**Background**

A maker of motor drives for 400 V three-phase mains, up to 11 kW, wants the whole power stage in one IGBT power module: mains rectifier, brake chopper, three-phase inverter and temperature sensor. The module is screwed to a heat sink and soldered to the drive's circuit board. Drivers, capacitors and fuses stay outside.

**Goals**

- 1200 V class, 560 V link, 50 A in each motor phase, 25 A in the brake.
- Junctions below 150 °C with the sink's face at 90 °C. The sink can take 350 W.
- Mass 350 g at most.
- 100,000 modules a year.

**Constraints**

- The place on the sink is 123 x 63 mm, with four M5 screws at 110 x 50 mm, tightened to 3.5 Nm. The greased face is flat within 0.05 mm in 100 mm.
- The board is 1.6 mm thick and its underside lies 17 mm above the sink. Four 2.5 x 8 mm tapping screws hold it, at 94.5 x 57.5 mm.
- The board is already laid out for 35 pins of 1.15 x 0.8 mm at 3.81 mm pitch, in rows 58.42 and 118.11 mm apart. Eleven power connections have two pins each and thirteen signals have one. Pins must stand at least 1.5 mm proud of the board.
- Seen from the mains side, mains and then motor connections run along the front, left to right. Three of the four link connections, both of the inverter's among them, are at the left end, 11.43 mm apart. Gate connections run along the back, the first pair 25 mm left of centre.
- Circuit to sink: 2500 V AC for one minute.
- Between power connections: 5.5 mm through air and 10 mm along the surface. The cabinet is dusty; the module need not be sealed.
- The maker assembles power electronics and has its own press and moulding shops. It has no etching line.

---

## What the drive fixes

The sink fixes the footprint, and the board fixes every pin and the height. What remains is the path of heat down, the path of current across, and the insulation between them.

- Heat: about 300 W at 11 kW; the module has 20 chips.
- Screws: 3.5 Nm / (0.2 x 5 mm) = 3500 N at each corner.
- Insulation: 2500 V under the circuit, 560 V between neighbouring coppers.

## Main choices

| Question | Chosen | Alternative | Why the alternative loses |
|---|---|---|---|
| Insulating card | two alumina cards, 49 x 46 and 55 x 46 mm | one of 105 x 46 mm | copper and alumina differ by about 10 ppm/K; over 200 K that is 0.21 mm along 105 mm, against 0.11 mm along 55 mm |
| Under the cards | 3 mm copper base | cards straight on the sink | with 45° spreading, an 8 x 9 mm chip's heat meets the grease over 107 mm² instead of 267 mm²; 0.05 mm of grease at 1 W/mK then costs 0.47 K/W instead of 0.19 |
| Pins | moulded into the frame | standing on the cards | the long rows are 29.2 mm from the centre line; a card reaching under them leaves under 1 mm for a wall |
| Circuit copper | separate blanked islands, brazed on | one sheet, etched | the maker cannot etch |
| Screw seat | metal bushes | plastic ears | a 10 mm washer puts 64 MPa on hot plastic, which creeps |

## A base that presses in its middle

The base is 119 x 59 x 3 mm and weighs about 183 g of the module's 300 g. At 4 mm the module would reach about 362 g, over the limit.

The screws sit only at the corners. The underside is therefore 0.1 mm convex over its length, more than the 0.06 mm by which the sink may be hollow there. Soldering pulls some crown out, so the coining die is cut deeper than the finished shape.

## Copper without etching

Each card is 0.32 mm alumina with 0.3 mm copper on both faces. Twenty-three islands are blanked and held in a jig while printed silver-copper-titanium filler brazes them down. The jig places each within 0.05 mm, so the 1 mm gaps stay at 0.9 mm or more. No island is narrower than 1.75 mm.

Copper stops 1 mm from the ceramic's edge. Along the ceramic, the way round the edge is 1 + 0.32 + 1 = 2.3 mm, all under gel.

Copper that carries 50 A is at least 3.5 mm wide: 50 / (3.5 x 0.3) = 48 A/mm². That makes about 0.012 W/mm², which raises the copper only 0.2 K across the alumina.

## Rectifier left, inverter right

The board puts the mains on the left, so the rectifier takes the left card. The inverter's link connections are also at the left end, so the link copper has to run round the rectifier to reach the inverter. This adds inductance. Both link paths lie 0.32 mm above the back foil, which helps to limit it.

Leg U's upper gate pins stand behind the left card, so that switch sits there too and its gate wires stay near 8 mm. Three rows of six wires bridge the cards.

On the inverter card, fingers of the negative rail run up beside each lower switch. All three legs then use the same 7.5 mm load wires.

There are 195 aluminium wires of 0.4 mm. Six share 50 A at 8.3 A each; a freewheel diode has four, at 12.5 A each for part of the time. Each lower switch has its own emitter sense wire to a common return. The brake's gate returns through the negative rail, so a burnt brake chip leaves that return whole.

## Pins, pedestals and the 10 mm path

A power terminal is a 6 mm blade with two pins. At the left end the blades are 11.43 mm apart. Bare, they would be 5.43 mm from each other, under the limit. Their shoulders are therefore buried and only the pins come out, 6.47 mm apart.

Each power terminal has a pedestal 2.8 mm above the deck. The surface path is 1.375 + 2.8 + 3.72 + 2.8 + 1.375 = 12 mm; on a flat deck it would be 6.5 mm.

## Screw force past the plastic

Each bush stands directly on the base and 0.4 mm above its ear. The smallest section, at the groove, is 19.2 mm²: 3500 / 19.2 = 182 MPa. The clamping path misses plastic, glue and ceramic; the cards only bend slightly as the crown flattens.

## Gel, glue and lid

Silicone gel covers the circuit to 9.5 mm above the sink, 1.6 mm over the highest wire. A glue line round the cards keeps it in while liquid. Over 100 K a 6.5 mm depth swells by about 0.65 mm; there is 0.8 mm of air under the lid. The lid lies dry on its ledge, held by four glued pegs, so air escapes through the 0.25 mm gap round it.

## Materials and processes at 100,000 a year

| Piece | Material | Process | What it asks of the shape |
|---|---|---|---|
| Baseplate | copper ETP, nickel plated | blanked, coined, drilled | round corners, a web beside each hole |
| Frame | PPS-GF40 | moulded round 28 inserts | 0.5° draft, terminal feet bare on top |
| Lid | PPS-GF40 | injection moulded | even wall under the sunk panel; relief in the frame for the gate's stub |
| Bushes | brass C260, nickel plated | cold headed | plain ring, rolled groove |
| Terminals | copper ETP, tinned pins; the model still tins the feet too, which must stay bare for the wires | progressive die | bend radius of one thickness |
| Cards | alumina | tape cast, fired, edges ground | flat, nearly square |
| Islands, back foils | oxygen-free copper | blanked | 0.3 mm corner radii |
| Glue line, gel | silicones | dispensed; poured under vacuum | closed floor |
| Label | polyester film | die cut | round corners |

Bought: 1200 V IGBT and diode chips, 1600 V rectifier diodes, a 5 kΩ thermistor, and wire on the spool.

## Order of assembly

1. Stack islands, ceramic and back foil face down in the jig; braze.
2. Solder both cards to the base, then chips and thermistor to the copper.
3. Lay glue in the upturned frame and press it on until the bushes seat.
4. Bond the wires, low loops first.
5. Pour and cure the gel.
6. Glue in the lid's pegs, test, and label.

## Check against the brief

| Target | Verdict |
|---|---|
| 1200 V class, 560 V link | chips rated 1200 V or more; module to be tested |
| 50 A a phase, 25 A brake | to be tested; the rectifier's load wires rise an estimated 20 K, the longest sense wire 27 K |
| Junction below 150 °C at 90 °C | to be tested; estimate 124 °C |
| 350 W at most | to be tested; estimate 300 W |
| 350 g | met, 300 g |
| 123 x 63 mm place | met, 122 x 62.1 mm with the label |
| M5 at 110 x 50 mm, 3.5 Nm | place met; torque not yet shown: 182 MPa in the bush, or 243 MPa at a friction factor of 0.15, against a yield of about 360 MPa in half-hard C260 but 110 MPa annealed, so the bush's temper must be specified half-hard |
| Contact on a sink flat to 0.05 in 100 mm | to be tested; the crown left after soldering may vary from 0.05 to 0.15 mm, and 0.05 mm would not fill the 0.06 mm hollow, so the die must aim at 0.11 mm or more after soldering, not the 0.1 mm drawn; first samples set it |
| Board at 17 mm, its screws | met; 5.4 mm of thread engaged, 0.6 mm under the tip |
| 35 pins, 1.5 mm proud | met, 1.9 mm; rows 58.42 and 118.11 mm apart, connections in the board's order |
| 2500 V AC | to be tested; 7.8 kV/mm in the alumina |
| 5.5 mm air, 10 mm surface | met, 6.47 and 12 mm |
| No etching | met |
| 100,000 a year | not costed; 195 bonded wires a module load the line most, and the bonders needed for 19.5 million a year are still to be worked out |

Weak spots accepted:

- The three sense wires join the lower emitters, so some load current, an estimated 8 A at most, can circulate through them.
- The thermistor sits at the card's edge and reads the base, not the junctions.
- Bare pins bend easily sideways and need trays until the board is on.
- A hard thumb can press the lid's panel onto the gel, though not onto the wires.

design.py (build123d, millimetres) builds the pieces and their assembly, and ends with product, the parts list, where each made piece names the folder of its shop programs. Its other words: joins: how the copies of a body hold; order: each copy with the way it comes from, and how far; stands: false if it is held, hung or bolted down; mounted: what a wall, door or bench holds; part_of: the larger machine; in_place: wound, tied or threaded where it sits; yearly: how many are made in a year; spec: the ratings, loads, sizes and flows of such a product; tools: tool points with their payload.

FILE: design.py
"""Power integrated module, 1200 V 50 A: rectifier, brake chopper, IGBT inverter and thermistor."""
from math import atan2, degrees

from build123d import *


# Case
LENGTH, WIDTH, HEIGHT, CORNER_R = 122, 62, 17, 4.5
MOUNT_X, MOUNT_Y, MOUNT_D = 110, 50, 5.5  # module 17 heat sink face
SKIRT_Z, EAR_Z, DECK_Z, PEDESTAL_Z = 1.2, 6.2, 13, 15.8
DRAFT = 0.5
RECESS, RECESS_R = 11.5, 5  # room for the mounting screws' heads
BOSS_X, BOSS_Y, BOSS_D = 94.5, 57.5, 4.5
BOSS_MOUTH = 2.5
BOSS_MOUTH_DEPTH, BOSS_BORE, BOSS_DEPTH = 1, 2.1, 7  # for 2.5 x 8 tapping screws through a 1.6 board
CORE_X, CORE_Y, CORE_DEPTH = 94, 56, 5  # the corner blocks are cored from below
PEDESTAL_END = 1.95  # past the outer pin
SEAT_X, SEAT_Y, SEAT_FLAT, RECESS_WALL = 57.5, 27.5, 44, 1.2
SEAT_ARC, SEAT_R, END_R, SIDE_R = 82, 0.6, 1, 1.5
SLOPE_Y = 26.3  # where the corner blocks start to fall to the deck
LID_PLAY = 0.25
RELIEF_W, RELIEF_DEPTH = 6, 0.4  # in the seat, for the vestige of the lid's moulding gate
LID_T, LID_LEDGE = 2, 0.8
NOTCH_W = 9  # the ledge is left out at each terminal, for the bonding head and to vent the case
PEG_D, PEG_L, PEG_LEAD = 2, 4, 0.3  # the lid's pegs are glued in posts, so that its ledge stays dry
POST_D, POST_BORE, POST_DEPTH, POST_Y = 4.2, 2.3, 5, 25.8
POSTS = [(-30.5, -POST_Y), (30.5, -POST_Y), (-32.5, POST_Y), (21, POST_Y)]  # between the terminals
PANEL_L, PANEL_W, PANEL_R, PANEL_DEPTH = 101, 41, 6, 0.7
BASE_L, BASE_W, BASE_T, BASE_R, BASE_PLAY = 119, 59, 3, 3.1, 0.25
CROWN = 0.1  # the soldered base is this convex over its length, so the screws press its middle on the sink
BEAD_LAND, BEAD_W, BEAD_T = 1.5, 1.2, 0.6  # glue groove round the substrates; it keeps the liquid gel in
FILM_W, FILM_T = 3.5, 0.2  # the bead is laid proud and squeezed to a film, whose thickness the bushes set
FLOOR_Z = BASE_T + FILM_T
SHELF_Z, SHELF_PLAY, SHELF_CUT, GEL_Z = 5.5, 0.5, 7.8, 9.5  # the terminals' feet lie on the shelf
BUSH_D, BUSH_H, BUSH_CHAMFER = 7.8, 3.6, 0.1
GROOVE_D, GROOVE_W = 7.4, 1  # keys the bush in the plastic
LABEL_L, LABEL_W, LABEL_T, LABEL_R, LABEL_Z = 73, 9.5, 0.1, 0.5, 7.5
MOUNTS = [Pos(Z=BASE_T) * place for place in GridLocations(MOUNT_X, MOUNT_Y, 2, 2)]

# Terminals: solder pins on the 3.81 (0.15 in) board grid
GRID = 3.81
ROW_X, ROW_Y = 15.5 * GRID, 29.21
PIN_W, PIN_T, PIN_Z, TIP_W, TIP_L = 1.15, 0.8, 20.5, 0.5, 0.8
POWER_W, SIGNAL_W, SHOULDER_Z, FOOT_L, BEND_R, BLADE_R = 6, 2.2, 12.5, 5.6, 0.8, 0.25


def front(steps):
    return Location((steps * GRID, -ROW_Y, SHELF_Z))


def back(steps):
    return Location((steps * GRID, ROW_Y, SHELF_Z), 180)


def left(steps):
    return Location((-ROW_X, steps * GRID, SHELF_Z), -90)


def right(steps):
    return Location((ROW_X, steps * GRID, SHELF_Z), 90)


# R S T mains, U V W motor, B brake, P N rectifier, P1 N1 link; G gates, E emitters, T1 T2 thermistor
POWER = {"R": front(-10), "S": front(-6), "T": front(-2), "U": front(2), "V": front(6), "W": front(10),
         "B": right(-2), "P": back(-10.5), "P1": left(3), "N": left(0), "N1": left(-3)}
SIGNAL = {"GU": back(-7), "EU": back(-6), "GV": back(-2), "EV": back(-1), "GW": back(3), "EW": back(4),
          "GB": back(7), "GX": back(8), "GY": back(9), "GZ": back(10), "EN": back(11),
          "T1": right(1.5), "T2": right(2.5)}

# Substrates: rectifier and upper U switch on the left card, the other switches and the brake on the right
CERAMIC_END, CERAMIC_W, CERAMIC_T, CERAMIC_CUT = 52.5, 46, 0.32, 7.5
RECTIFIER_L, INVERTER_L = 49, 55
FOIL_T, FOIL_R, MARGIN, CHIP_T = 0.3, 0.3, 1, 0.2
CERAMIC_Z = BASE_T + FOIL_T  # the solder layers, 0.1 to 0.15, are drawn without thickness
COPPER_Z = CERAMIC_Z + CERAMIC_T
CHIP_Z = COPPER_Z + FOIL_T
LEG_PITCH, PHASE_PITCH, TRACK_W, TRACK_L, GAP = 15, 13.5, 1.75, 9.5, 1
LEGS = [-1.5 + i * LEG_PITCH for i in range(3)]  # left edges of the N1 rail's fingers
PHASES = [-44 + i * PHASE_PITCH for i in range(3)]  # left edges of the mains pads
# Gate tracks: five lanes run up to the pins, and two bypasses bring leg U's gate and return past leg V
LANE_X, LANE_Y, BYPASS_X, BYPASS_Y = 33, 5.5, 18, 2.5
LANES = {net: LANE_X + TRACK_W / 2 + i * (TRACK_W + GAP) for i, net in enumerate(("GB", "GX", "GY", "GZ", "EN"))}
BYPASS = {net: BYPASS_Y + TRACK_W / 2 + i * (TRACK_W + GAP) for i, net in enumerate(("GX", "EN"))}
TRACKS = {**{net: Location((x, LANE_Y, COPPER_Z), 90) for net, x in LANES.items() if net != "GB"},
          **{net + " bypass": Pos(BYPASS_X, y, COPPER_Z) for net, y in BYPASS.items()}}
SENSOR_X, SENSOR_Y, SENSOR_L = 50.5, 2 * GRID, 5


def box(x0, y0, x1, y1):
    return [(x0, y0), (x1, y0), (x1, y1), (x0, y1)]


def card(length, side, inset=0):
    """A substrate's outline; its outer corners are cut to clear the screw recesses."""
    inner, x, y, cut = CERAMIC_END - length + inset, CERAMIC_END - inset, CERAMIC_W / 2 - inset, CERAMIC_CUT - inset / 2
    return [(side * u, side * v) for u, v in ((inner, -y), (x - cut, -y), (x, cut - y), (x, y - cut), (x - cut, y), (inner, y))]


# Copper pattern, drawn from the module's centre; the mains and motor pads from their phase's or leg's edge
# The islands are blanked and brazed on in the pockets of a jig instead of etched from one sheet
RECTIFIER_CARD, RECTIFIER_FOIL = card(RECTIFIER_L, -1), card(RECTIFIER_L, -1, MARGIN)
INVERTER_CARD, INVERTER_FOIL = card(INVERTER_L, 1), card(INVERTER_L, 1, MARGIN)
MAINS_PAD = box(0, -16, PHASE_PITCH - GAP, -8.5)
U_PAD = [(4.5, -16), (14, -16), (14, 1.5), (3.5, 1.5), (3.5, 11.5), (0, 11.5), (0, -2.25), (4.5, -2.25)]
MOTOR_PAD = [*U_PAD[:5], (-10.5, 11.5), (-10.5, 8), (0, 8), *U_PAD[-2:]]  # its arm runs under the upper switch's wires
LINK_PAD = box(-21, 6.25, -4.5, 11.5)  # that arm of leg U
BRAKE_PAD = box(43.5, -15, 51.5, -4.5)
SENSOR_PAD = box(-1, -SENSOR_L / 2, 1, SENSOR_L / 2)
P_RAIL = [(-43, -2.25), (-4.5, -2.25), (-4.5, 5.25), (-22, 5.25), (-22, 11.5), (-37, 11.5), (-37, 16), (-43, 16)]
N_RAIL = [(-51.5, -7.5), (-4.5, -7.5), (-4.5, -3.25), (-46, -3.25), (-46, 3.5), (-51.5, 3.5)]
P1_FEED = [(-51.5, 4.5), (-44, 4.5), (-44, 16.5), (-43.5, 17), (-36, 17), (-36, 12.5), (-4.5, 12.5), (-4.5, 22),
           (-44.5, 22), (-51.5, 15)]
N1_FEED = [(-44.5, -22), (-4.5, -22), (-4.5, -17), (-44.5, -17), (-45, -16.5), (-45, -8.5), (-51.5, -8.5), (-51.5, -15)]
P1_RAIL = [(-1.5, 12.5), (32, 12.5), (32, 17), (45.75, 17), (46.75, 16), (46.75, 1.5), (45, 1.5), (45, -3.5),
           (51.5, -3.5), (51.5, 1), (48.5, 1), (48.5, 18), (44.5, 22), (-1.5, 22)]
N1_RAIL = [(-1.5, -22), (44.5, -22), (49.5, -17), (49.5, -16), (43.5, -16), (43.5, -17),
           *[p for x in reversed(LEGS) for p in ((x + 3.5, -17), (x + 3.5, -3.25), (x, -3.25), (x, -17))][:-1]]
GATE_TRACK = box(0, -TRACK_W / 2, TRACK_L, TRACK_W / 2)
BRAKE_TRACK = [(LANE_X, BYPASS_Y), (45.75, BYPASS_Y), (45.75, BYPASS_Y + TRACK_W), (LANE_X + TRACK_W, BYPASS_Y + TRACK_W),
               (LANE_X + TRACK_W, 16), (LANE_X, 16)]

# Chips, collector or cathode down, 1 apart at least; the upper IGBTs and the brake's lie crosswise
IGBT, FREEWHEEL, RECTIFIER, BRAKE_IGBT, BRAKE_DIODE = (8, 9), (4, 8), (6, 6), (5, 7), (3.5, 5)
THERMISTOR = (1.25, 2, 0.6)  # size 0805
GATE_PAD, GATE_INSET = 1.4, 1.25  # in a corner
UPPERS, UPPER_Y, UPPER_DIODE_X = [-16.6, 6.5, 21.5], 17.25, 7.5  # each upper IGBT lies before its own pins, its diode beside it
LOWER_X, LOWER_Y, LOWER_DIODE_Y, FINGER_X = 9.25, -3.75, -11.25, 1.75  # x from the leg's edge
P_DIODE_X, P_DIODE_Y, N_DIODE_X, N_DIODE_Y = 8.75, 1.5, 3.75, -12.25  # x from the phase's edge
BRAKE_AT, BRAKE_DIODE_AT = (47.5, -11.75), (48.25, -1.25)

# Bond wires
WIRE_D, WIRE_FOOT, WIRE_R, SQUASH = 0.4, 0.4, 0.5, 0.02
FALL_RUN = 0.7  # a loop's run for each mm that it rises or falls
STITCH, STITCH_RISE = 3, 0.6  # a load wire is bonded twice on its chip
WIRE_PITCH, LANDING = 0.8, 1  # a bond stays LANDING from a track's end
BOND_REACH = 4.8  # leaves the bonding head 3 to the wall
MAINS_BOND, SENSOR_BOND = (9.75, -14.5), 3.7  # x from the phase's edge; from the thermistor
UPPER_EMITTER_Y, EMITTER_Y, FINGER_Y, W_SENSE = 16.75, -4.5, -6.25, (40.75, -2.5)
LANE_IN = {"GX": 7.25, "GY": LANE_Y + LANDING, "GZ": 9, "EN": 11}  # y of the bonds toward the chips
LANE_OUT = {"GB": 14.75, "GX": 14, "GY": 13.5, "GZ": 13, "EN": 12.75}  # and toward the pins
BRAKE_BOND, BRAKE_DIODE_BOND, BRAKE_EMITTER_BOND = (50.5, -6.5), (47.5, -7.5), (45.5, -18)
LINK_X, LINK_Y = -5.5, {"P1": 15.75, "U": 8.9, "N1": -19.5}  # the bridges between the cards
FOOT_TOP, CHIP_TOP = SHELF_Z + PIN_T, CHIP_Z + CHIP_T
LOOPS = {  # span, levels of the first and the last bond, rise above the first
    "Short terminal wire": (4, FOOT_TOP, CHIP_Z, 0.6), "Terminal wire": (9.5, FOOT_TOP, CHIP_Z, 1),
    "Mains wire": (10.5, FOOT_TOP, CHIP_Z, 1), "Long terminal wire": (12, FOOT_TOP, CHIP_Z, 1),
    "Upper gate wire": (8.1, FOOT_TOP, CHIP_TOP, 1), "Long upper gate wire": (11.7, FOOT_TOP, CHIP_TOP, 1.2),
    "Short chip wire": (6.5, CHIP_TOP, CHIP_Z, 1.5), "Chip wire": (7.5, CHIP_TOP, CHIP_Z, 1.5),
    "Long chip wire": (12, CHIP_TOP, CHIP_Z, 2), "Gate wire": (9.8, CHIP_TOP, CHIP_Z, 2),
    "Brake gate wire": (13.9, CHIP_TOP, CHIP_Z, 2.5), "Long gate wire": (15.5, CHIP_TOP, CHIP_Z, 2.5),
    "Link wire": (5.5, CHIP_Z, CHIP_Z, 1.4), "Gate link wire": (10.8, CHIP_Z, CHIP_Z, 2), "Return link wire": (19, CHIP_Z, CHIP_Z, 3)}
(SHORT, MEDIUM, MAINS, LONG, UPPER, LONG_UPPER, SHORT_CHIP, CHIP, LONG_CHIP, GATE, BRAKE_GATE, LONG_GATE,
 LINK, GATE_LINK, RETURN_LINK) = LOOPS
WIRES = {loop: [] for loop in LOOPS}  # place, and the two copies that each wire joins


def bond(loop, first, start, second, aim, count=1):
    """Lays wires side by side from `start` on the copy `first` toward `aim` on the copy `second`."""
    dx, dy, _ = (Vector(aim) - Vector(start)).normalized()
    row = Vector(0, WIRE_PITCH / dx) if abs(dx) > abs(dy) else Vector(WIRE_PITCH / dy, 0)
    for i in range(count):
        place = Vector(*start, LOOPS[loop][1]) + row * (i - (count - 1) / 2)
        WIRES[loop].append((Location(tuple(place), degrees(atan2(dy, dx))), first, second))


def copy_name(piece, table, net):
    return f"{piece}-{list(table).index(net) + 1}"


def track(net):
    return copy_name("Gate track", TRACKS, net) if net in TRACKS else "Brake gate track-1"


def bond_terminal(net, loop, second, count=1, aim=None):
    """Wires from a terminal's foot; without an aim they run straight in."""
    piece, table = ("Power terminal", POWER) if net in POWER else ("Signal terminal", SIGNAL)
    start, tip = [tuple((table[net] * Pos(0, reach)).position)[:2] for reach in (BOND_REACH, FOOT_L)]
    bond(loop, copy_name(piece, table, net), start, second, aim or tip, count)


# Rectifier
for n, (x, net) in enumerate(zip(PHASES, "RST"), 1):
    landing = (x + MAINS_BOND[0], MAINS_BOND[1])
    bond_terminal(net, MAINS, f"Mains pad-{n}", 5, landing)
    bond(LONG_CHIP, f"Rectifier diode-{n}", (x + P_DIODE_X, P_DIODE_Y), f"Mains pad-{n}", landing, 5)
    bond(CHIP, f"Rectifier diode-{n + 3}", (x + N_DIODE_X, N_DIODE_Y), "N rail-1", (x + N_DIODE_X, 0), 5)
bond_terminal("P", MEDIUM, "P rail-1", 6)
bond_terminal("N", SHORT, "N rail-1", 6)
# DC link and leg U, from card to card
bond_terminal("P1", SHORT, "P1 feed-1", 6)
bond_terminal("N1", SHORT, "N1 feed-1", 6)
for y, first, second in zip(LINK_Y.values(), ("P1 feed-1", "Link pad-1", "N1 feed-1"), ("P1 rail-1", "U pad-1", "N1 rail-1")):
    bond(LINK, first, (LINK_X, y), second, (0, y), 6)
# Inverter legs: chips 1 to 3 are the upper ones, 4 to 6 the lower
LEG_PADS = ["U pad-1", "Motor pad-1", "Motor pad-2"]
GATE_X, GATE_Y = IGBT[0] / 2 - GATE_INSET, IGBT[1] / 2 - GATE_INSET
for n, (x, upper, net, pad) in enumerate(zip(LEGS, UPPERS, "UVW", LEG_PADS), 1):
    arm = "Link pad-1" if net == "U" else pad
    bond_terminal(net, MEDIUM, pad, 6)
    bond(CHIP, f"IGBT-{n}", (upper, UPPER_EMITTER_Y), arm, (upper, 0), 6)
    bond(CHIP, f"Freewheel diode-{n}", (upper + UPPER_DIODE_X, UPPER_Y), arm, (upper + UPPER_DIODE_X, 0), 4)
    bond(CHIP, f"IGBT-{n + 3}", (x + LOWER_X, EMITTER_Y), "N1 rail-1", (x + FINGER_X, FINGER_Y), 6)
    bond(CHIP, f"Freewheel diode-{n + 3}", (x + LOWER_X, LOWER_DIODE_Y), "N1 rail-1", (x, LOWER_DIODE_Y), 4)
    for pin, beside in (("G", 0), ("E", GRID)):  # straight from the pins to the upper chip
        bond_terminal(pin + net, LONG_UPPER if net == "V" else UPPER, f"IGBT-{n}", aim=(upper - GATE_Y + beside, UPPER_Y + GATE_X))
# Lower gates: each IGBT has its own emitter sense wire to the EN tracks, which run beside the gate tracks
X_AT, Y_AT, Z_AT = [x + LOWER_X for x in LEGS]
LOWER_GATE_Y, BYPASS_END = LOWER_Y + GATE_Y, BYPASS_X + TRACK_L - LANDING
LANE_BOND = {net: (LANES[net], y) for net, y in LANE_IN.items()}
bond(GATE, "IGBT-4", (X_AT + GATE_X, LOWER_GATE_Y), track("GX bypass"), (BYPASS_X + 1.5 * LANDING, BYPASS["GX"]))
bond(LONG_GATE, "IGBT-4", (X_AT - GATE_X, LOWER_GATE_Y), track("EN bypass"), (BYPASS_X + LANDING, BYPASS["EN"]))
bond(LONG_GATE, "IGBT-5", (Y_AT + GATE_X, LOWER_GATE_Y), track("GY"), LANE_BOND["GY"])
bond(SHORT_CHIP, "IGBT-5", (Y_AT, LOWER_GATE_Y), track("EN bypass"), (Y_AT, BYPASS["EN"]))
bond(GATE, "IGBT-6", (Z_AT + GATE_X, LOWER_GATE_Y), track("GZ"), LANE_BOND["GZ"])
bond(GATE, "IGBT-6", W_SENSE, track("EN"), (LANES["EN"], LANE_Y + LANDING))
bond(GATE_LINK, track("GX bypass"), (BYPASS_END, BYPASS["GX"]), track("GX"), LANE_BOND["GX"])
bond(RETURN_LINK, track("EN bypass"), (BYPASS_END, BYPASS["EN"]), track("EN"), LANE_BOND["EN"])
for net, y in LANE_OUT.items():
    bond_terminal(net, LONG, track(net), aim=(LANES[net], y))
# Brake chopper, whose gate returns through N1 so that EN does not depend on this chip; thermistor
BRAKE_GATE_AT = (BRAKE_AT[0] - BRAKE_IGBT[1] / 2 + GATE_INSET, BRAKE_AT[1] + BRAKE_IGBT[0] / 2 - GATE_INSET)
bond_terminal("B", SHORT, "Brake pad-1", 3, BRAKE_BOND)
bond(SHORT_CHIP, "Brake IGBT-1", BRAKE_AT, "N1 rail-1", BRAKE_EMITTER_BOND, 3)
bond(SHORT_CHIP, "Brake diode-1", BRAKE_DIODE_AT, "Brake pad-1", BRAKE_DIODE_BOND, 2)
bond(BRAKE_GATE, "Brake IGBT-1", BRAKE_GATE_AT, track("GB"), (LANES["EN"], BYPASS_Y))
for n, side in ((1, -1), (2, 1)):  # at the pads' far ends, away from the solder
    bond_terminal(f"T{n}", SHORT, f"Sensor pad-{n}", aim=(SENSOR_X, SENSOR_Y + side * SENSOR_BOND))

UP = (Align.CENTER, Align.CENTER, Align.MIN)


def seat(inset):
    """The opening that takes the lid; it runs round the bosses and the screw recesses."""
    r = RECESS_R + RECESS_WALL
    centre = (LENGTH / 2 - RECESS + RECESS_R, WIDTH / 2 - RECESS + RECESS_R)
    with BuildSketch() as opening:
        with BuildLine():
            arc = CenterArc(centre, r, 270 - SEAT_ARC, SEAT_ARC)
            Polyline((0, SEAT_Y), (SEAT_FLAT, SEAT_Y), arc @ 0)
            Polyline(arc @ 1, (SEAT_X, centre[1] - r), (SEAT_X, 0))
            mirror(about=Plane.XZ)
            mirror(about=Plane.YZ)
        make_face()
        if inset:
            offset(amount=-inset, kind=Kind.INTERSECTION)
        ends = opening.vertices().group_by(Axis.X)
        fillet(ends[0] + ends[-1], SEAT_R)
    return opening.sketch


def well():
    """The opening in the shelf, round both substrates."""
    with BuildSketch() as opening:
        Rectangle(2 * (CERAMIC_END + SHELF_PLAY), CERAMIC_W + 2 * SHELF_PLAY)
        chamfer(opening.vertices(), SHELF_CUT)
    return opening.sketch


def chamber():
    """The room inside the frame, from the baseplate up."""
    upper, inside, lower = seat(0), seat(LID_LEDGE), well()
    with BuildPart() as room:
        with BuildSketch(Plane.XY.offset(PEDESTAL_Z)):
            add(upper)
        extrude(amount=PEDESTAL_Z - SHELF_Z, dir=(0, 0, -1), taper=DRAFT)
        with BuildSketch(Plane.XY.offset(SHELF_Z)):  # ledge and posts for the lid
            Rectangle(LENGTH, WIDTH)
            add(inside, mode=Mode.SUBTRACT)
            with Locations(*[Pos(Z=-SHELF_Z) * place for place in (POWER | SIGNAL).values()]):
                Rectangle(NOTCH_W, 2 * FOOT_L, mode=Mode.SUBTRACT)
            for x, y in POSTS:
                with Locations((x, y + (POST_D if y > 0 else -POST_D) / 2)):
                    SlotCenterToCenter(POST_D, POST_D, rotation=90)
        extrude(amount=DECK_Z - LID_T - SHELF_Z, taper=DRAFT, mode=Mode.SUBTRACT)
        with BuildSketch(Plane.XY.offset(SHELF_Z)):
            add(lower)
        extrude(amount=SHELF_Z - BASE_T, dir=(0, 0, -1), taper=DRAFT)
    return room.part


def make_adhesive_bead():
    opening = well()
    with BuildPart() as bead:
        with BuildSketch():
            offset(opening, FILM_W, mode=Mode.ADD)
            add(opening, mode=Mode.SUBTRACT)
        extrude(amount=FILM_T)
        with BuildSketch():
            offset(opening, BEAD_LAND + BEAD_W, mode=Mode.ADD)
            offset(opening, BEAD_LAND, mode=Mode.SUBTRACT)
        extrude(amount=FILM_T + BEAD_T)
    return bead.part


def frame_body():
    """The frame's whole form, inside and out, before the inserts take their room."""
    room, bead = chamber(), make_adhesive_bead()
    step = PEDESTAL_Z - DECK_Z
    with BuildPart() as frame:
        with BuildSketch(Plane.XY.offset(SKIRT_Z)) as walls:
            Rectangle(LENGTH, WIDTH)
            with GridLocations(LENGTH, WIDTH, 2, 2):
                RectangleRounded(2 * RECESS, 2 * RECESS, RECESS_R, mode=Mode.SUBTRACT)
            for axis, radius in ((Axis.X, END_R), (Axis.Y, SIDE_R)):
                rows = walls.vertices().group_by(axis)
                fillet(rows[0] + rows[-1], radius)
        extrude(amount=HEIGHT - SKIRT_Z, taper=DRAFT)
        with BuildSketch(Plane.XY.offset(SKIRT_Z)):  # ears
            RectangleRounded(LENGTH, WIDTH, CORNER_R)
        extrude(amount=EAR_Z - SKIRT_Z, taper=DRAFT)
        with BuildSketch(Plane.XY.offset(PEDESTAL_Z)):  # the bosses stand above the pedestals
            Rectangle(LENGTH, WIDTH + 2)
            with GridLocations(BOSS_X, BOSS_Y, 2, 2):
                Circle(BOSS_D / 2, mode=Mode.SUBTRACT)
        extrude(amount=HEIGHT - PEDESTAL_Z, mode=Mode.SUBTRACT)
        with BuildSketch(Plane.XY.offset(PEDESTAL_Z)):  # deck, between pedestals and corner blocks
            Rectangle(LENGTH, WIDTH)
            for table, pins in ((POWER, GRID), (SIGNAL, 0)):
                with Locations(*[Pos(Z=-SHELF_Z) * place for place in table.values()]):
                    Rectangle(pins + 2 * PEDESTAL_END, FOOT_L, mode=Mode.SUBTRACT)
            with GridLocations(BOSS_X, BOSS_Y, 2, 2):
                Rectangle(RECESS, RECESS, mode=Mode.SUBTRACT)
        extrude(amount=step, dir=(0, 0, -1), taper=DRAFT, mode=Mode.SUBTRACT)
        with BuildSketch(Plane.YZ):  # the corner blocks slope down to the deck
            Polygon((step - SLOPE_Y, DECK_Z), (SLOPE_Y - step, DECK_Z), (SLOPE_Y, PEDESTAL_Z), (-SLOPE_Y, PEDESTAL_Z), align=None)
        extrude(amount=MOUNT_X / 2, both=True, mode=Mode.SUBTRACT)
        add(room, mode=Mode.SUBTRACT)
        with BuildSketch(Plane.XY.offset(DECK_Z)):  # relief for the lid's gate
            with Locations((SEAT_X, 0)):
                Rectangle(2 * RELIEF_DEPTH, RELIEF_W)
        extrude(amount=-LID_T, taper=DRAFT, mode=Mode.SUBTRACT)
        with BuildSketch(Plane.XY.offset(DECK_Z - LID_T)):  # holes for the lid's pegs
            with Locations(*POSTS):
                Circle(POST_BORE / 2)
        extrude(amount=-POST_DEPTH, taper=DRAFT, mode=Mode.SUBTRACT)
        with BuildSketch(Plane.XY.offset(SKIRT_Z)):  # pocket for the baseplate
            RectangleRounded(BASE_L + 2 * BASE_PLAY, BASE_W + 2 * BASE_PLAY, BASE_R + BASE_PLAY)
        extrude(amount=FLOOR_Z - SKIRT_Z, taper=DRAFT, mode=Mode.SUBTRACT)
        with Locations((0, 0, BASE_T)):  # glue groove
            add(bead, mode=Mode.SUBTRACT)
        for x, y, z, d, depth in ((BOSS_X, BOSS_Y, HEIGHT, BOSS_MOUTH, -BOSS_MOUTH_DEPTH),
                                  (BOSS_X, BOSS_Y, HEIGHT, BOSS_BORE, -BOSS_DEPTH),
                                  (CORE_X, CORE_Y, BASE_T, BOSS_BORE, CORE_DEPTH)):
            with BuildSketch(Plane.XY.offset(z)):
                with GridLocations(x, y, 2, 2):
                    Circle(d / 2)
            extrude(amount=depth, taper=DRAFT, mode=Mode.SUBTRACT)
    return frame.part


def make_frame():
    body, metal = frame_body(), placed(*INSERTS)
    with BuildPart() as frame:
        add(body)
        with Locations(*MOUNTS):
            Hole(GROOVE_D / 2)
        add(metal, mode=Mode.SUBTRACT)
    return frame.part


def make_lid():
    outline = seat(LID_PLAY)
    with BuildPart() as lid:
        with BuildSketch():
            add(outline)
        extrude(amount=LID_T, taper=1)
        # The sunk panel, and its bulge below that keeps the wall even
        for z, grow, mode in ((0, PANEL_DEPTH, Mode.ADD), (LID_T, 0, Mode.SUBTRACT)):
            for down in (0, PANEL_DEPTH):
                with BuildSketch(Plane.XY.offset(z - down)):
                    Rectangle(PANEL_L + 2 * (grow - down), PANEL_W + 2 * (grow - down))
                    with GridLocations(PANEL_L, PANEL_W, 2, 2):
                        Circle(PANEL_R - grow + down, mode=Mode.SUBTRACT)
            loft(ruled=True, mode=mode)
        with BuildSketch():
            with Locations(*POSTS):
                Circle(PEG_D / 2)
        extrude(amount=-PEG_L, taper=DRAFT)
        chamfer(lid.edges().group_by(Axis.Z)[0], PEG_LEAD)
    return lid.part


def crowned(crown):
    """A disc larger than the baseplate, whose underside rises by `crown` from the middle to the plate's ends."""
    with BuildPart() as disc:
        with BuildSketch(Plane.XZ):
            with BuildLine():
                arc = TangentArc((0, 0), (BASE_L, 4 * crown), tangent=(1, 0))
                Polyline(arc @ 1, (BASE_L, 2 * BASE_T), (0, 2 * BASE_T), (0, 0))
            make_face()
        revolve(axis=Axis.Z)
    return disc.part


def make_baseplate():
    underside = crowned(CROWN)
    with BuildPart() as base:  # the top is flat, where a bent plate's follows the bow
        with BuildSketch(Plane.XY.offset(BASE_T)):
            RectangleRounded(BASE_L, BASE_W, BASE_R)
        extrude(amount=-2 * BASE_T)
        add(underside, mode=Mode.INTERSECT)
        with Locations(*MOUNTS):
            Hole(MOUNT_D / 2)
    return base.part


def make_bush():
    with BuildPart() as bush:
        with BuildSketch(Plane.XZ) as wall:
            Polygon(*box(MOUNT_D / 2, 0, BUSH_D / 2, BUSH_H), align=None)
            chamfer(wall.vertices().group_by(Axis.Y)[-1], BUSH_CHAMFER)
            with Locations((BUSH_D / 2, BUSH_H / 2)):
                Rectangle(BUSH_D - GROOVE_D, GROOVE_W, mode=Mode.SUBTRACT)
        revolve(axis=Axis.Z)
    return bush.part


def blade(width, pins):
    """A terminal's upper edge, from its right shoulder over the pointed pins to its left: x, height."""
    shoulder, tip = SHOULDER_Z - SHELF_Z, PIN_Z - SHELF_Z
    flank = [(PIN_W / 2, shoulder), (PIN_W / 2, tip - TIP_L), (TIP_W / 2, tip)]
    pin = flank + [(-x, z) for x, z in reversed(flank)]
    return [(width / 2, shoulder), *[(((pins - 1) / 2 - i) * GRID + x, z) for i in range(pins) for x, z in pin], (-width / 2, shoulder)]


def terminal(width, pins):
    with BuildPart() as strip:
        with BuildSketch(Plane.YZ) as side:
            Polygon(*box(-PIN_T / 2, 0, FOOT_L, PIN_Z), align=None)
            Polygon(*box(PIN_T / 2, PIN_T, FOOT_L, PIN_Z), align=None, mode=Mode.SUBTRACT)
            fillet(side.vertices().sort_by_distance((PIN_T / 2, PIN_T))[0], BEND_R)
            fillet(side.vertices().sort_by_distance((-PIN_T / 2, 0))[0], BEND_R + PIN_T)
        extrude(amount=width / 2, both=True)
        with BuildSketch(Plane.XZ) as face:
            Polygon((-width / 2, 0), (width / 2, 0), *blade(width, pins), align=None)
            fillet(face.vertices().group_by(Axis.Y)[1], BLADE_R)
        extrude(amount=FOOT_L, both=True, mode=Mode.INTERSECT)
    return strip.part


def make_power_terminal():
    return terminal(POWER_W, 2)


def make_signal_terminal():
    return terminal(SIGNAL_W, 1)


def make_label():
    with BuildPart() as label:
        with BuildSketch():
            RectangleRounded(LABEL_L, LABEL_W, LABEL_R)
        extrude(amount=LABEL_T)
    return label.part


def ceramic(outline):
    with BuildPart() as tile:
        with BuildSketch():
            Polygon(*outline, align=None)
        extrude(amount=CERAMIC_T)
    return tile.part


def make_rectifier_ceramic():
    return ceramic(RECTIFIER_CARD)


def make_inverter_ceramic():
    return ceramic(INVERTER_CARD)


def foil(outline):
    with BuildPart() as island:
        with BuildSketch() as plan:
            Polygon(*outline, align=None)
            fillet(plan.vertices(), FOIL_R)
        extrude(amount=FOIL_T)
    return island.part


def make_rectifier_back_foil():
    return foil(RECTIFIER_FOIL)


def make_inverter_back_foil():
    return foil(INVERTER_FOIL)


def make_mains_pad():
    return foil(MAINS_PAD)


def make_motor_pad():
    return foil(MOTOR_PAD)


def make_u_pad():
    return foil(U_PAD)


def make_link_pad():
    return foil(LINK_PAD)


def make_brake_pad():
    return foil(BRAKE_PAD)


def make_sensor_pad():
    return foil(SENSOR_PAD)


def make_p_rail():
    return foil(P_RAIL)


def make_n_rail():
    return foil(N_RAIL)


def make_p1_feed():
    return foil(P1_FEED)


def make_n1_feed():
    return foil(N1_FEED)


def make_p1_rail():
    return foil(P1_RAIL)


def make_n1_rail():
    return foil(N1_RAIL)


def make_gate_track():
    return foil(GATE_TRACK)


def make_brake_gate_track():
    return foil(BRAKE_TRACK)


def die(size, gate=False):
    with BuildPart() as chip:
        Box(*size, CHIP_T, align=UP)
        if gate:  # a gap in the top metal parts the gate pad from the emitter
            with BuildSketch(Plane.XY.offset(CHIP_T)):
                with Locations((size[0] / 2 - GATE_INSET, size[1] / 2 - GATE_INSET)):
                    Rectangle(GATE_PAD + 0.2, GATE_PAD + 0.2)
                    Rectangle(GATE_PAD, GATE_PAD, mode=Mode.SUBTRACT)
            extrude(amount=-0.02, mode=Mode.SUBTRACT)
    return chip.part


def make_igbt():
    return die(IGBT, gate=True)


def make_freewheel_diode():
    return die(FREEWHEEL)


def make_rectifier_diode():
    return die(RECTIFIER)


def make_brake_igbt():
    return die(BRAKE_IGBT, gate=True)


def make_brake_diode():
    return die(BRAKE_DIODE)


def make_thermistor():
    with BuildPart() as thermistor:
        Box(*THERMISTOR, align=UP)
    return thermistor.part


def loop_points(loop):
    """A wire's centre line: first bond or stitch, rise, crest, fall, last bond."""
    span, first_level, last_level, rise = LOOPS[loop]
    first = WIRE_D / 2 - SQUASH
    crest, last = first + rise, first + last_level - first_level
    half = [(WIRE_FOOT, first)]
    if loop in (CHIP, LONG_CHIP):
        heel = STITCH / 2 - WIRE_FOOT
        half = [(heel - STITCH_RISE, first + STITCH_RISE), (heel, first), (STITCH / 2 + WIRE_FOOT, first)]
    return [*[(-x, z) for x, z in reversed(half)], *half, (half[-1][0] + FALL_RUN * rise, crest),
            (span - WIRE_FOOT - FALL_RUN * (crest - last), crest), (span - WIRE_FOOT, last), (span + WIRE_FOOT, last)]


def make_wire(loop):
    with BuildPart() as wire:
        with BuildLine(Plane.XZ) as path:
            FilletPolyline(*loop_points(loop), radius=WIRE_R)
        with BuildSketch(Plane(path.line @ 0, z_dir=(1, 0, 0))):
            Circle(WIRE_D / 2)
        sweep()
    return wire.part


def wire_room(loop):
    """The room that a wire takes in the gel, square in section"""
    with BuildPart() as room:
        with BuildLine(Plane.XZ) as path:
            Polyline(*loop_points(loop))
        with BuildSketch(Plane(path.line @ 0, z_dir=(1, 0, 0))):
            Rectangle(WIRE_D, WIRE_D)
        sweep(transition=Transition.RIGHT)
    return room.part


def wires(loop, make=make_wire):
    wire = make(loop)
    return [place * wire for place, _, _ in WIRES[loop]]


INSERTS = {make_bush: MOUNTS, make_power_terminal: POWER.values(), make_signal_terminal: SIGNAL.values()}
PATTERN = {
    make_mains_pad: [Pos(x, 0, COPPER_Z) for x in PHASES],
    make_u_pad: [Pos(LEGS[0], 0, COPPER_Z)],
    make_motor_pad: [Pos(x, 0, COPPER_Z) for x in LEGS[1:]],
    make_sensor_pad: [Pos(SENSOR_X, SENSOR_Y + side * (SENSOR_L + GAP) / 2, COPPER_Z) for side in (-1, 1)],
    make_gate_track: TRACKS.values(),
    **dict.fromkeys((make_p_rail, make_n_rail, make_p1_feed, make_n1_feed, make_link_pad, make_p1_rail, make_n1_rail,
                     make_brake_pad, make_brake_gate_track), [Pos(Z=COPPER_Z)])}
CIRCUIT = {
    **dict.fromkeys((make_rectifier_back_foil, make_inverter_back_foil), [Pos(Z=BASE_T)]),
    **dict.fromkeys((make_rectifier_ceramic, make_inverter_ceramic), [Pos(Z=CERAMIC_Z)]),
    **PATTERN,
    make_igbt: [Location((x, UPPER_Y, CHIP_Z), 90) for x in UPPERS] + [Pos(x + LOWER_X, LOWER_Y, CHIP_Z) for x in LEGS],
    make_freewheel_diode: [Pos(x + UPPER_DIODE_X, UPPER_Y, CHIP_Z) for x in UPPERS]
    + [Location((x + LOWER_X, LOWER_DIODE_Y, CHIP_Z), 90) for x in LEGS],
    make_rectifier_diode: [Pos(x + dx, y, CHIP_Z) for dx, y in ((P_DIODE_X, P_DIODE_Y), (N_DIODE_X, N_DIODE_Y)) for x in PHASES],
    make_brake_igbt: [Location((*BRAKE_AT, CHIP_Z), 90)],
    make_brake_diode: [Location((*BRAKE_DIODE_AT, CHIP_Z), 90)],
    make_thermistor: [Pos(SENSOR_X, SENSOR_Y, CHIP_Z)]}


def placed(*makers):
    """The copies of these pieces, where they stand in the module."""
    pieces = {make: make() for make in makers}
    return [place * pieces[make] for make in makers for place in (INSERTS | CIRCUIT)[make]]


def make_gel():
    room = chamber()
    circuit = placed(*CIRCUIT, make_power_terminal, make_signal_terminal) + [w for loop in LOOPS for w in wires(loop, wire_room)]
    with BuildPart() as gel:
        add(room)
        split(bisect_by=Plane.XY.offset(GEL_Z), keep=Keep.BOTTOM)
        add(circuit, mode=Mode.SUBTRACT)
    return gel.part


if __name__ == "__main__":
    front_wall = Pos(0, -WIDTH / 2, SKIRT_Z) * Rot(X=90 - DRAFT)
    assembly = Compound(children=[
        Location() * make_baseplate(),  # Baseplate-1
        Location() * make_frame(),  # Frame-1
        Pos(Z=BASE_T) * make_adhesive_bead(),  # Adhesive bead-1
        Pos(Z=DECK_Z - LID_T) * make_lid(),  # Lid-1
        front_wall * Pos(Y=LABEL_Z - SKIRT_Z) * make_label(),  # Label-1
        *placed(make_bush),  # Bush
        *placed(make_power_terminal),  # Power terminal
        *placed(make_signal_terminal),  # Signal terminal
        *placed(make_rectifier_back_foil),  # Rectifier back foil
        *placed(make_inverter_back_foil),  # Inverter back foil
        *placed(make_rectifier_ceramic),  # Rectifier ceramic
        *placed(make_inverter_ceramic),  # Inverter ceramic
        *placed(make_mains_pad),  # Mains pad
        *placed(make_motor_pad),  # Motor pad
        *placed(make_u_pad),  # U pad
        *placed(make_link_pad),  # Link pad
        *placed(make_sensor_pad),  # Sensor pad
        *placed(make_gate_track),  # Gate track
        *placed(make_p_rail),  # P rail
        *placed(make_n_rail),  # N rail
        *placed(make_p1_feed),  # P1 feed
        *placed(make_n1_feed),  # N1 feed
        *placed(make_p1_rail),  # P1 rail
        *placed(make_n1_rail),  # N1 rail
        *placed(make_brake_pad),  # Brake pad
        *placed(make_brake_gate_track),  # Brake gate track
        *placed(make_igbt),  # IGBT
        *placed(make_freewheel_diode),  # Freewheel diode
        *placed(make_rectifier_diode),  # Rectifier diode
        *placed(make_brake_igbt),  # Brake IGBT
        *placed(make_brake_diode),  # Brake diode
        *placed(make_thermistor),  # Thermistor
        *wires(SHORT),  # Short terminal wire
        *wires(MEDIUM),  # Terminal wire
        *wires(MAINS),  # Mains wire
        *wires(LONG),  # Long terminal wire
        *wires(UPPER),  # Upper gate wire
        *wires(LONG_UPPER),  # Long upper gate wire
        *wires(SHORT_CHIP),  # Short chip wire
        *wires(CHIP),  # Chip wire
        *wires(LONG_CHIP),  # Long chip wire
        *wires(GATE),  # Gate wire
        *wires(BRAKE_GATE),  # Brake gate wire
        *wires(LONG_GATE),  # Long gate wire
        *wires(LINK),  # Link wire
        *wires(GATE_LINK),  # Gate link wire
        *wires(RETURN_LINK),  # Return link wire
        Location() * make_gel(),  # Gel-1
    ])


def copies(piece, count=1):
    return [f"{piece}-{n + 1}" for n in range(count)]


def made(piece, material, finish):
    return {piece: {"folder": piece.lower().replace(" ", "_"), "material": material, "finish": finish}}


def bought_die(piece, rating, size):
    return {piece: {"bought": f"{rating}, bare die {size[0]} x {size[1]}", "material": "aluminium-metallised silicon", "finish": "aluminium"}}


def from_above(*names):
    return {"put": list(names), "from": [0, 0, 1], "travel": 25}


def from_below(*names):
    return {**from_above(*names), "from": [0, 0, -1]}


ISLANDS = {
    "Rectifier": ["P rail-1", "N rail-1", "P1 feed-1", "N1 feed-1", "Link pad-1", *copies("Mains pad", 3)],
    "Inverter": ["P1 rail-1", "N1 rail-1", "Brake pad-1", "Brake gate track-1", *LEG_PADS, *copies("Sensor pad", 2),
                 *copies("Gate track", len(TRACKS))]}
CHIP_ON = {"Brake IGBT-1": "Brake pad-1", "Brake diode-1": "P1 rail-1"}
for n, (plus, pad) in enumerate(zip(("P1 feed-1", "P1 rail-1", "P1 rail-1"), LEG_PADS), 1):
    CHIP_ON |= {f"IGBT-{n}": plus, f"Freewheel diode-{n}": plus, f"Rectifier diode-{n}": "P rail-1",
                f"IGBT-{n + 3}": pad, f"Freewheel diode-{n + 3}": pad, f"Rectifier diode-{n + 3}": f"Mains pad-{n}"}
BONDS = {f"{loop}-{n}": ends for loop in WIRES for n, (_, *ends) in enumerate(WIRES[loop], 1)}
MOULDED_IN = copies("Power terminal", len(POWER)) + copies("Signal terminal", len(SIGNAL)) + copies("Bush", len(MOUNTS))
FOILS = [*(f"{side} back foil" for side in ISLANDS), *dict.fromkeys(name.split("-")[0] for names in ISLANDS.values() for name in names)]
BEIGE = "#cfbba6 plastic"

product = {
    "name": "Power integrated IGBT module, 1200 V 50 A",
    "yearly": 100000,
    "part_of": "motor drive",
    "stands": False,
    "mounted": ["Baseplate-1"],  # the drive's four M5 screws press the bushes on the base, and the base on its heat sink
    "pieces": {
        **made("Baseplate", "copper ETP", "nickel"),  # hard-rolled strip, temper R290
        **made("Frame", "PPS-GF40", BEIGE),
        **made("Lid", "PPS-GF40", BEIGE),
        **made("Label", "polyester film", "white plastic"),
        **made("Bush", "brass C260", "nickel"),
        **made("Power terminal", "copper ETP", "tin"),
        **made("Signal terminal", "copper ETP", "tin"),
        **made("Rectifier ceramic", "ceramic Al2O3", "white ceramic"),
        **made("Inverter ceramic", "ceramic Al2O3", "white ceramic"),
        **made("Adhesive bead", "silicone", "grey rubber"),
        **made("Gel", "silicone gel", "clear"),
        **{piece: made(piece, "copper OFHC", "copper")[piece] for piece in FOILS},
        **bought_die("IGBT", "IGBT chip 1200 V 50 A", IGBT),
        **bought_die("Freewheel diode", "fast diode chip 1200 V 50 A", FREEWHEEL),
        **bought_die("Rectifier diode", "rectifier diode chip 1600 V 50 A", RECTIFIER),
        **bought_die("Brake IGBT", "IGBT chip 1200 V 25 A", BRAKE_IGBT),
        **bought_die("Brake diode", "fast diode chip 1200 V 25 A", BRAKE_DIODE),
        "Thermistor": {"bought": "NTC chip thermistor 0805, 5 kOhm, B 3375 K", "material": "tin-terminated NTC oxide",
                       "finish": "black ceramic", "grams": 0.01},
        # Only the wire is bought: it is 99.99% aluminium, and the bonder forms each loop in place
        **{loop: {"bought": f"aluminium bond wire {WIRE_D} mm from the spool, bonded over {span} mm",
                  "material": "aluminium 1350", "finish": "aluminium"} for loop, (span, *_) in LOOPS.items()},
    },
    "joins": [
        # Active silver-copper-titanium filler, printed under the islands only, in place of direct bonding
        *[[name, f"{side} ceramic-1", "braze"] for side in ISLANDS for name in (f"{side} back foil-1", *ISLANDS[side])],
        *[[f"{side} back foil-1", "Baseplate-1", "solder"] for side in ISLANDS],
        *[[chip, island, "solder"] for chip, island in CHIP_ON.items()],
        *[["Thermistor-1", pad, "solder"] for pad in copies("Sensor pad", 2)],
        *[["Frame-1", insert, "overmould"] for insert in MOULDED_IN],
        *[[wire, end, "weld"] for wire in BONDS for end in BONDS[wire]],  # cold ultrasonic wedge bonds
        *[["Adhesive bead-1", name, "glue"] for name in ("Frame-1", "Baseplate-1")],
        # The baseplate's glue is that bead; the gel clings as it cures, and the label is self-adhesive
        *[[name, "Frame-1", "glue"] for name in ("Baseplate-1", "Gel-1", "Lid-1", "Label-1")],
    ],
    "order": [
        # Each card is stacked face down in its jig, which holds the islands and the ceramic through the furnace
        *[{"group": side.lower(), "steps": [{"put": names}, from_below(f"{side} ceramic-1"), from_below(f"{side} back foil-1")]}
          for side, names in ISLANDS.items()],
        # The frame is moulded round its inserts, not lowered onto them
        {"group": "case", "steps": [{"put": MOULDED_IN}, from_above("Frame-1"), {"put": ["Adhesive bead-1"], "in_place": "poured"}]},
        {"put": ["Baseplate-1"]},
        from_above("@rectifier"),
        from_above("@inverter"),
        from_above(*CHIP_ON, "Thermistor-1"),
        from_above("@case"),
        from_above(*BONDS),  # bonded one by one, the low loops first
        {"put": ["Gel-1"], "in_place": "poured"},
        from_above("Lid-1"),
        {"put": ["Label-1"], "from": [0, -1, 0], "travel": 10},
    ],
    "spec": {
        "size": [LENGTH, WIDTH, PIN_Z], "grams": 300, "mates": [["Baseplate-1", "module 17", [0, 0, 0], [0, 0, 1]]],
        # 1200 V is what the switches block; the supply is 400 V three-phase, and 0.5 kA a 10 ms surge
        "volts": 1200, "amps": 50, "hz": 50, "ka": 0.5, "watts_lost": 300, "cooling": "baseplate on a heat sink", "ip": 0,
        "loads": [{"on": bush, "newtons": 3500, "way": [0, 0, -1]} for bush in copies("Bush", len(MOUNTS))],  # M5 at 3.5 Nm
        "swap": {"pull": [0, 0, 1], "grip": "Frame-1", "live": False, "tools": True},
    },
}
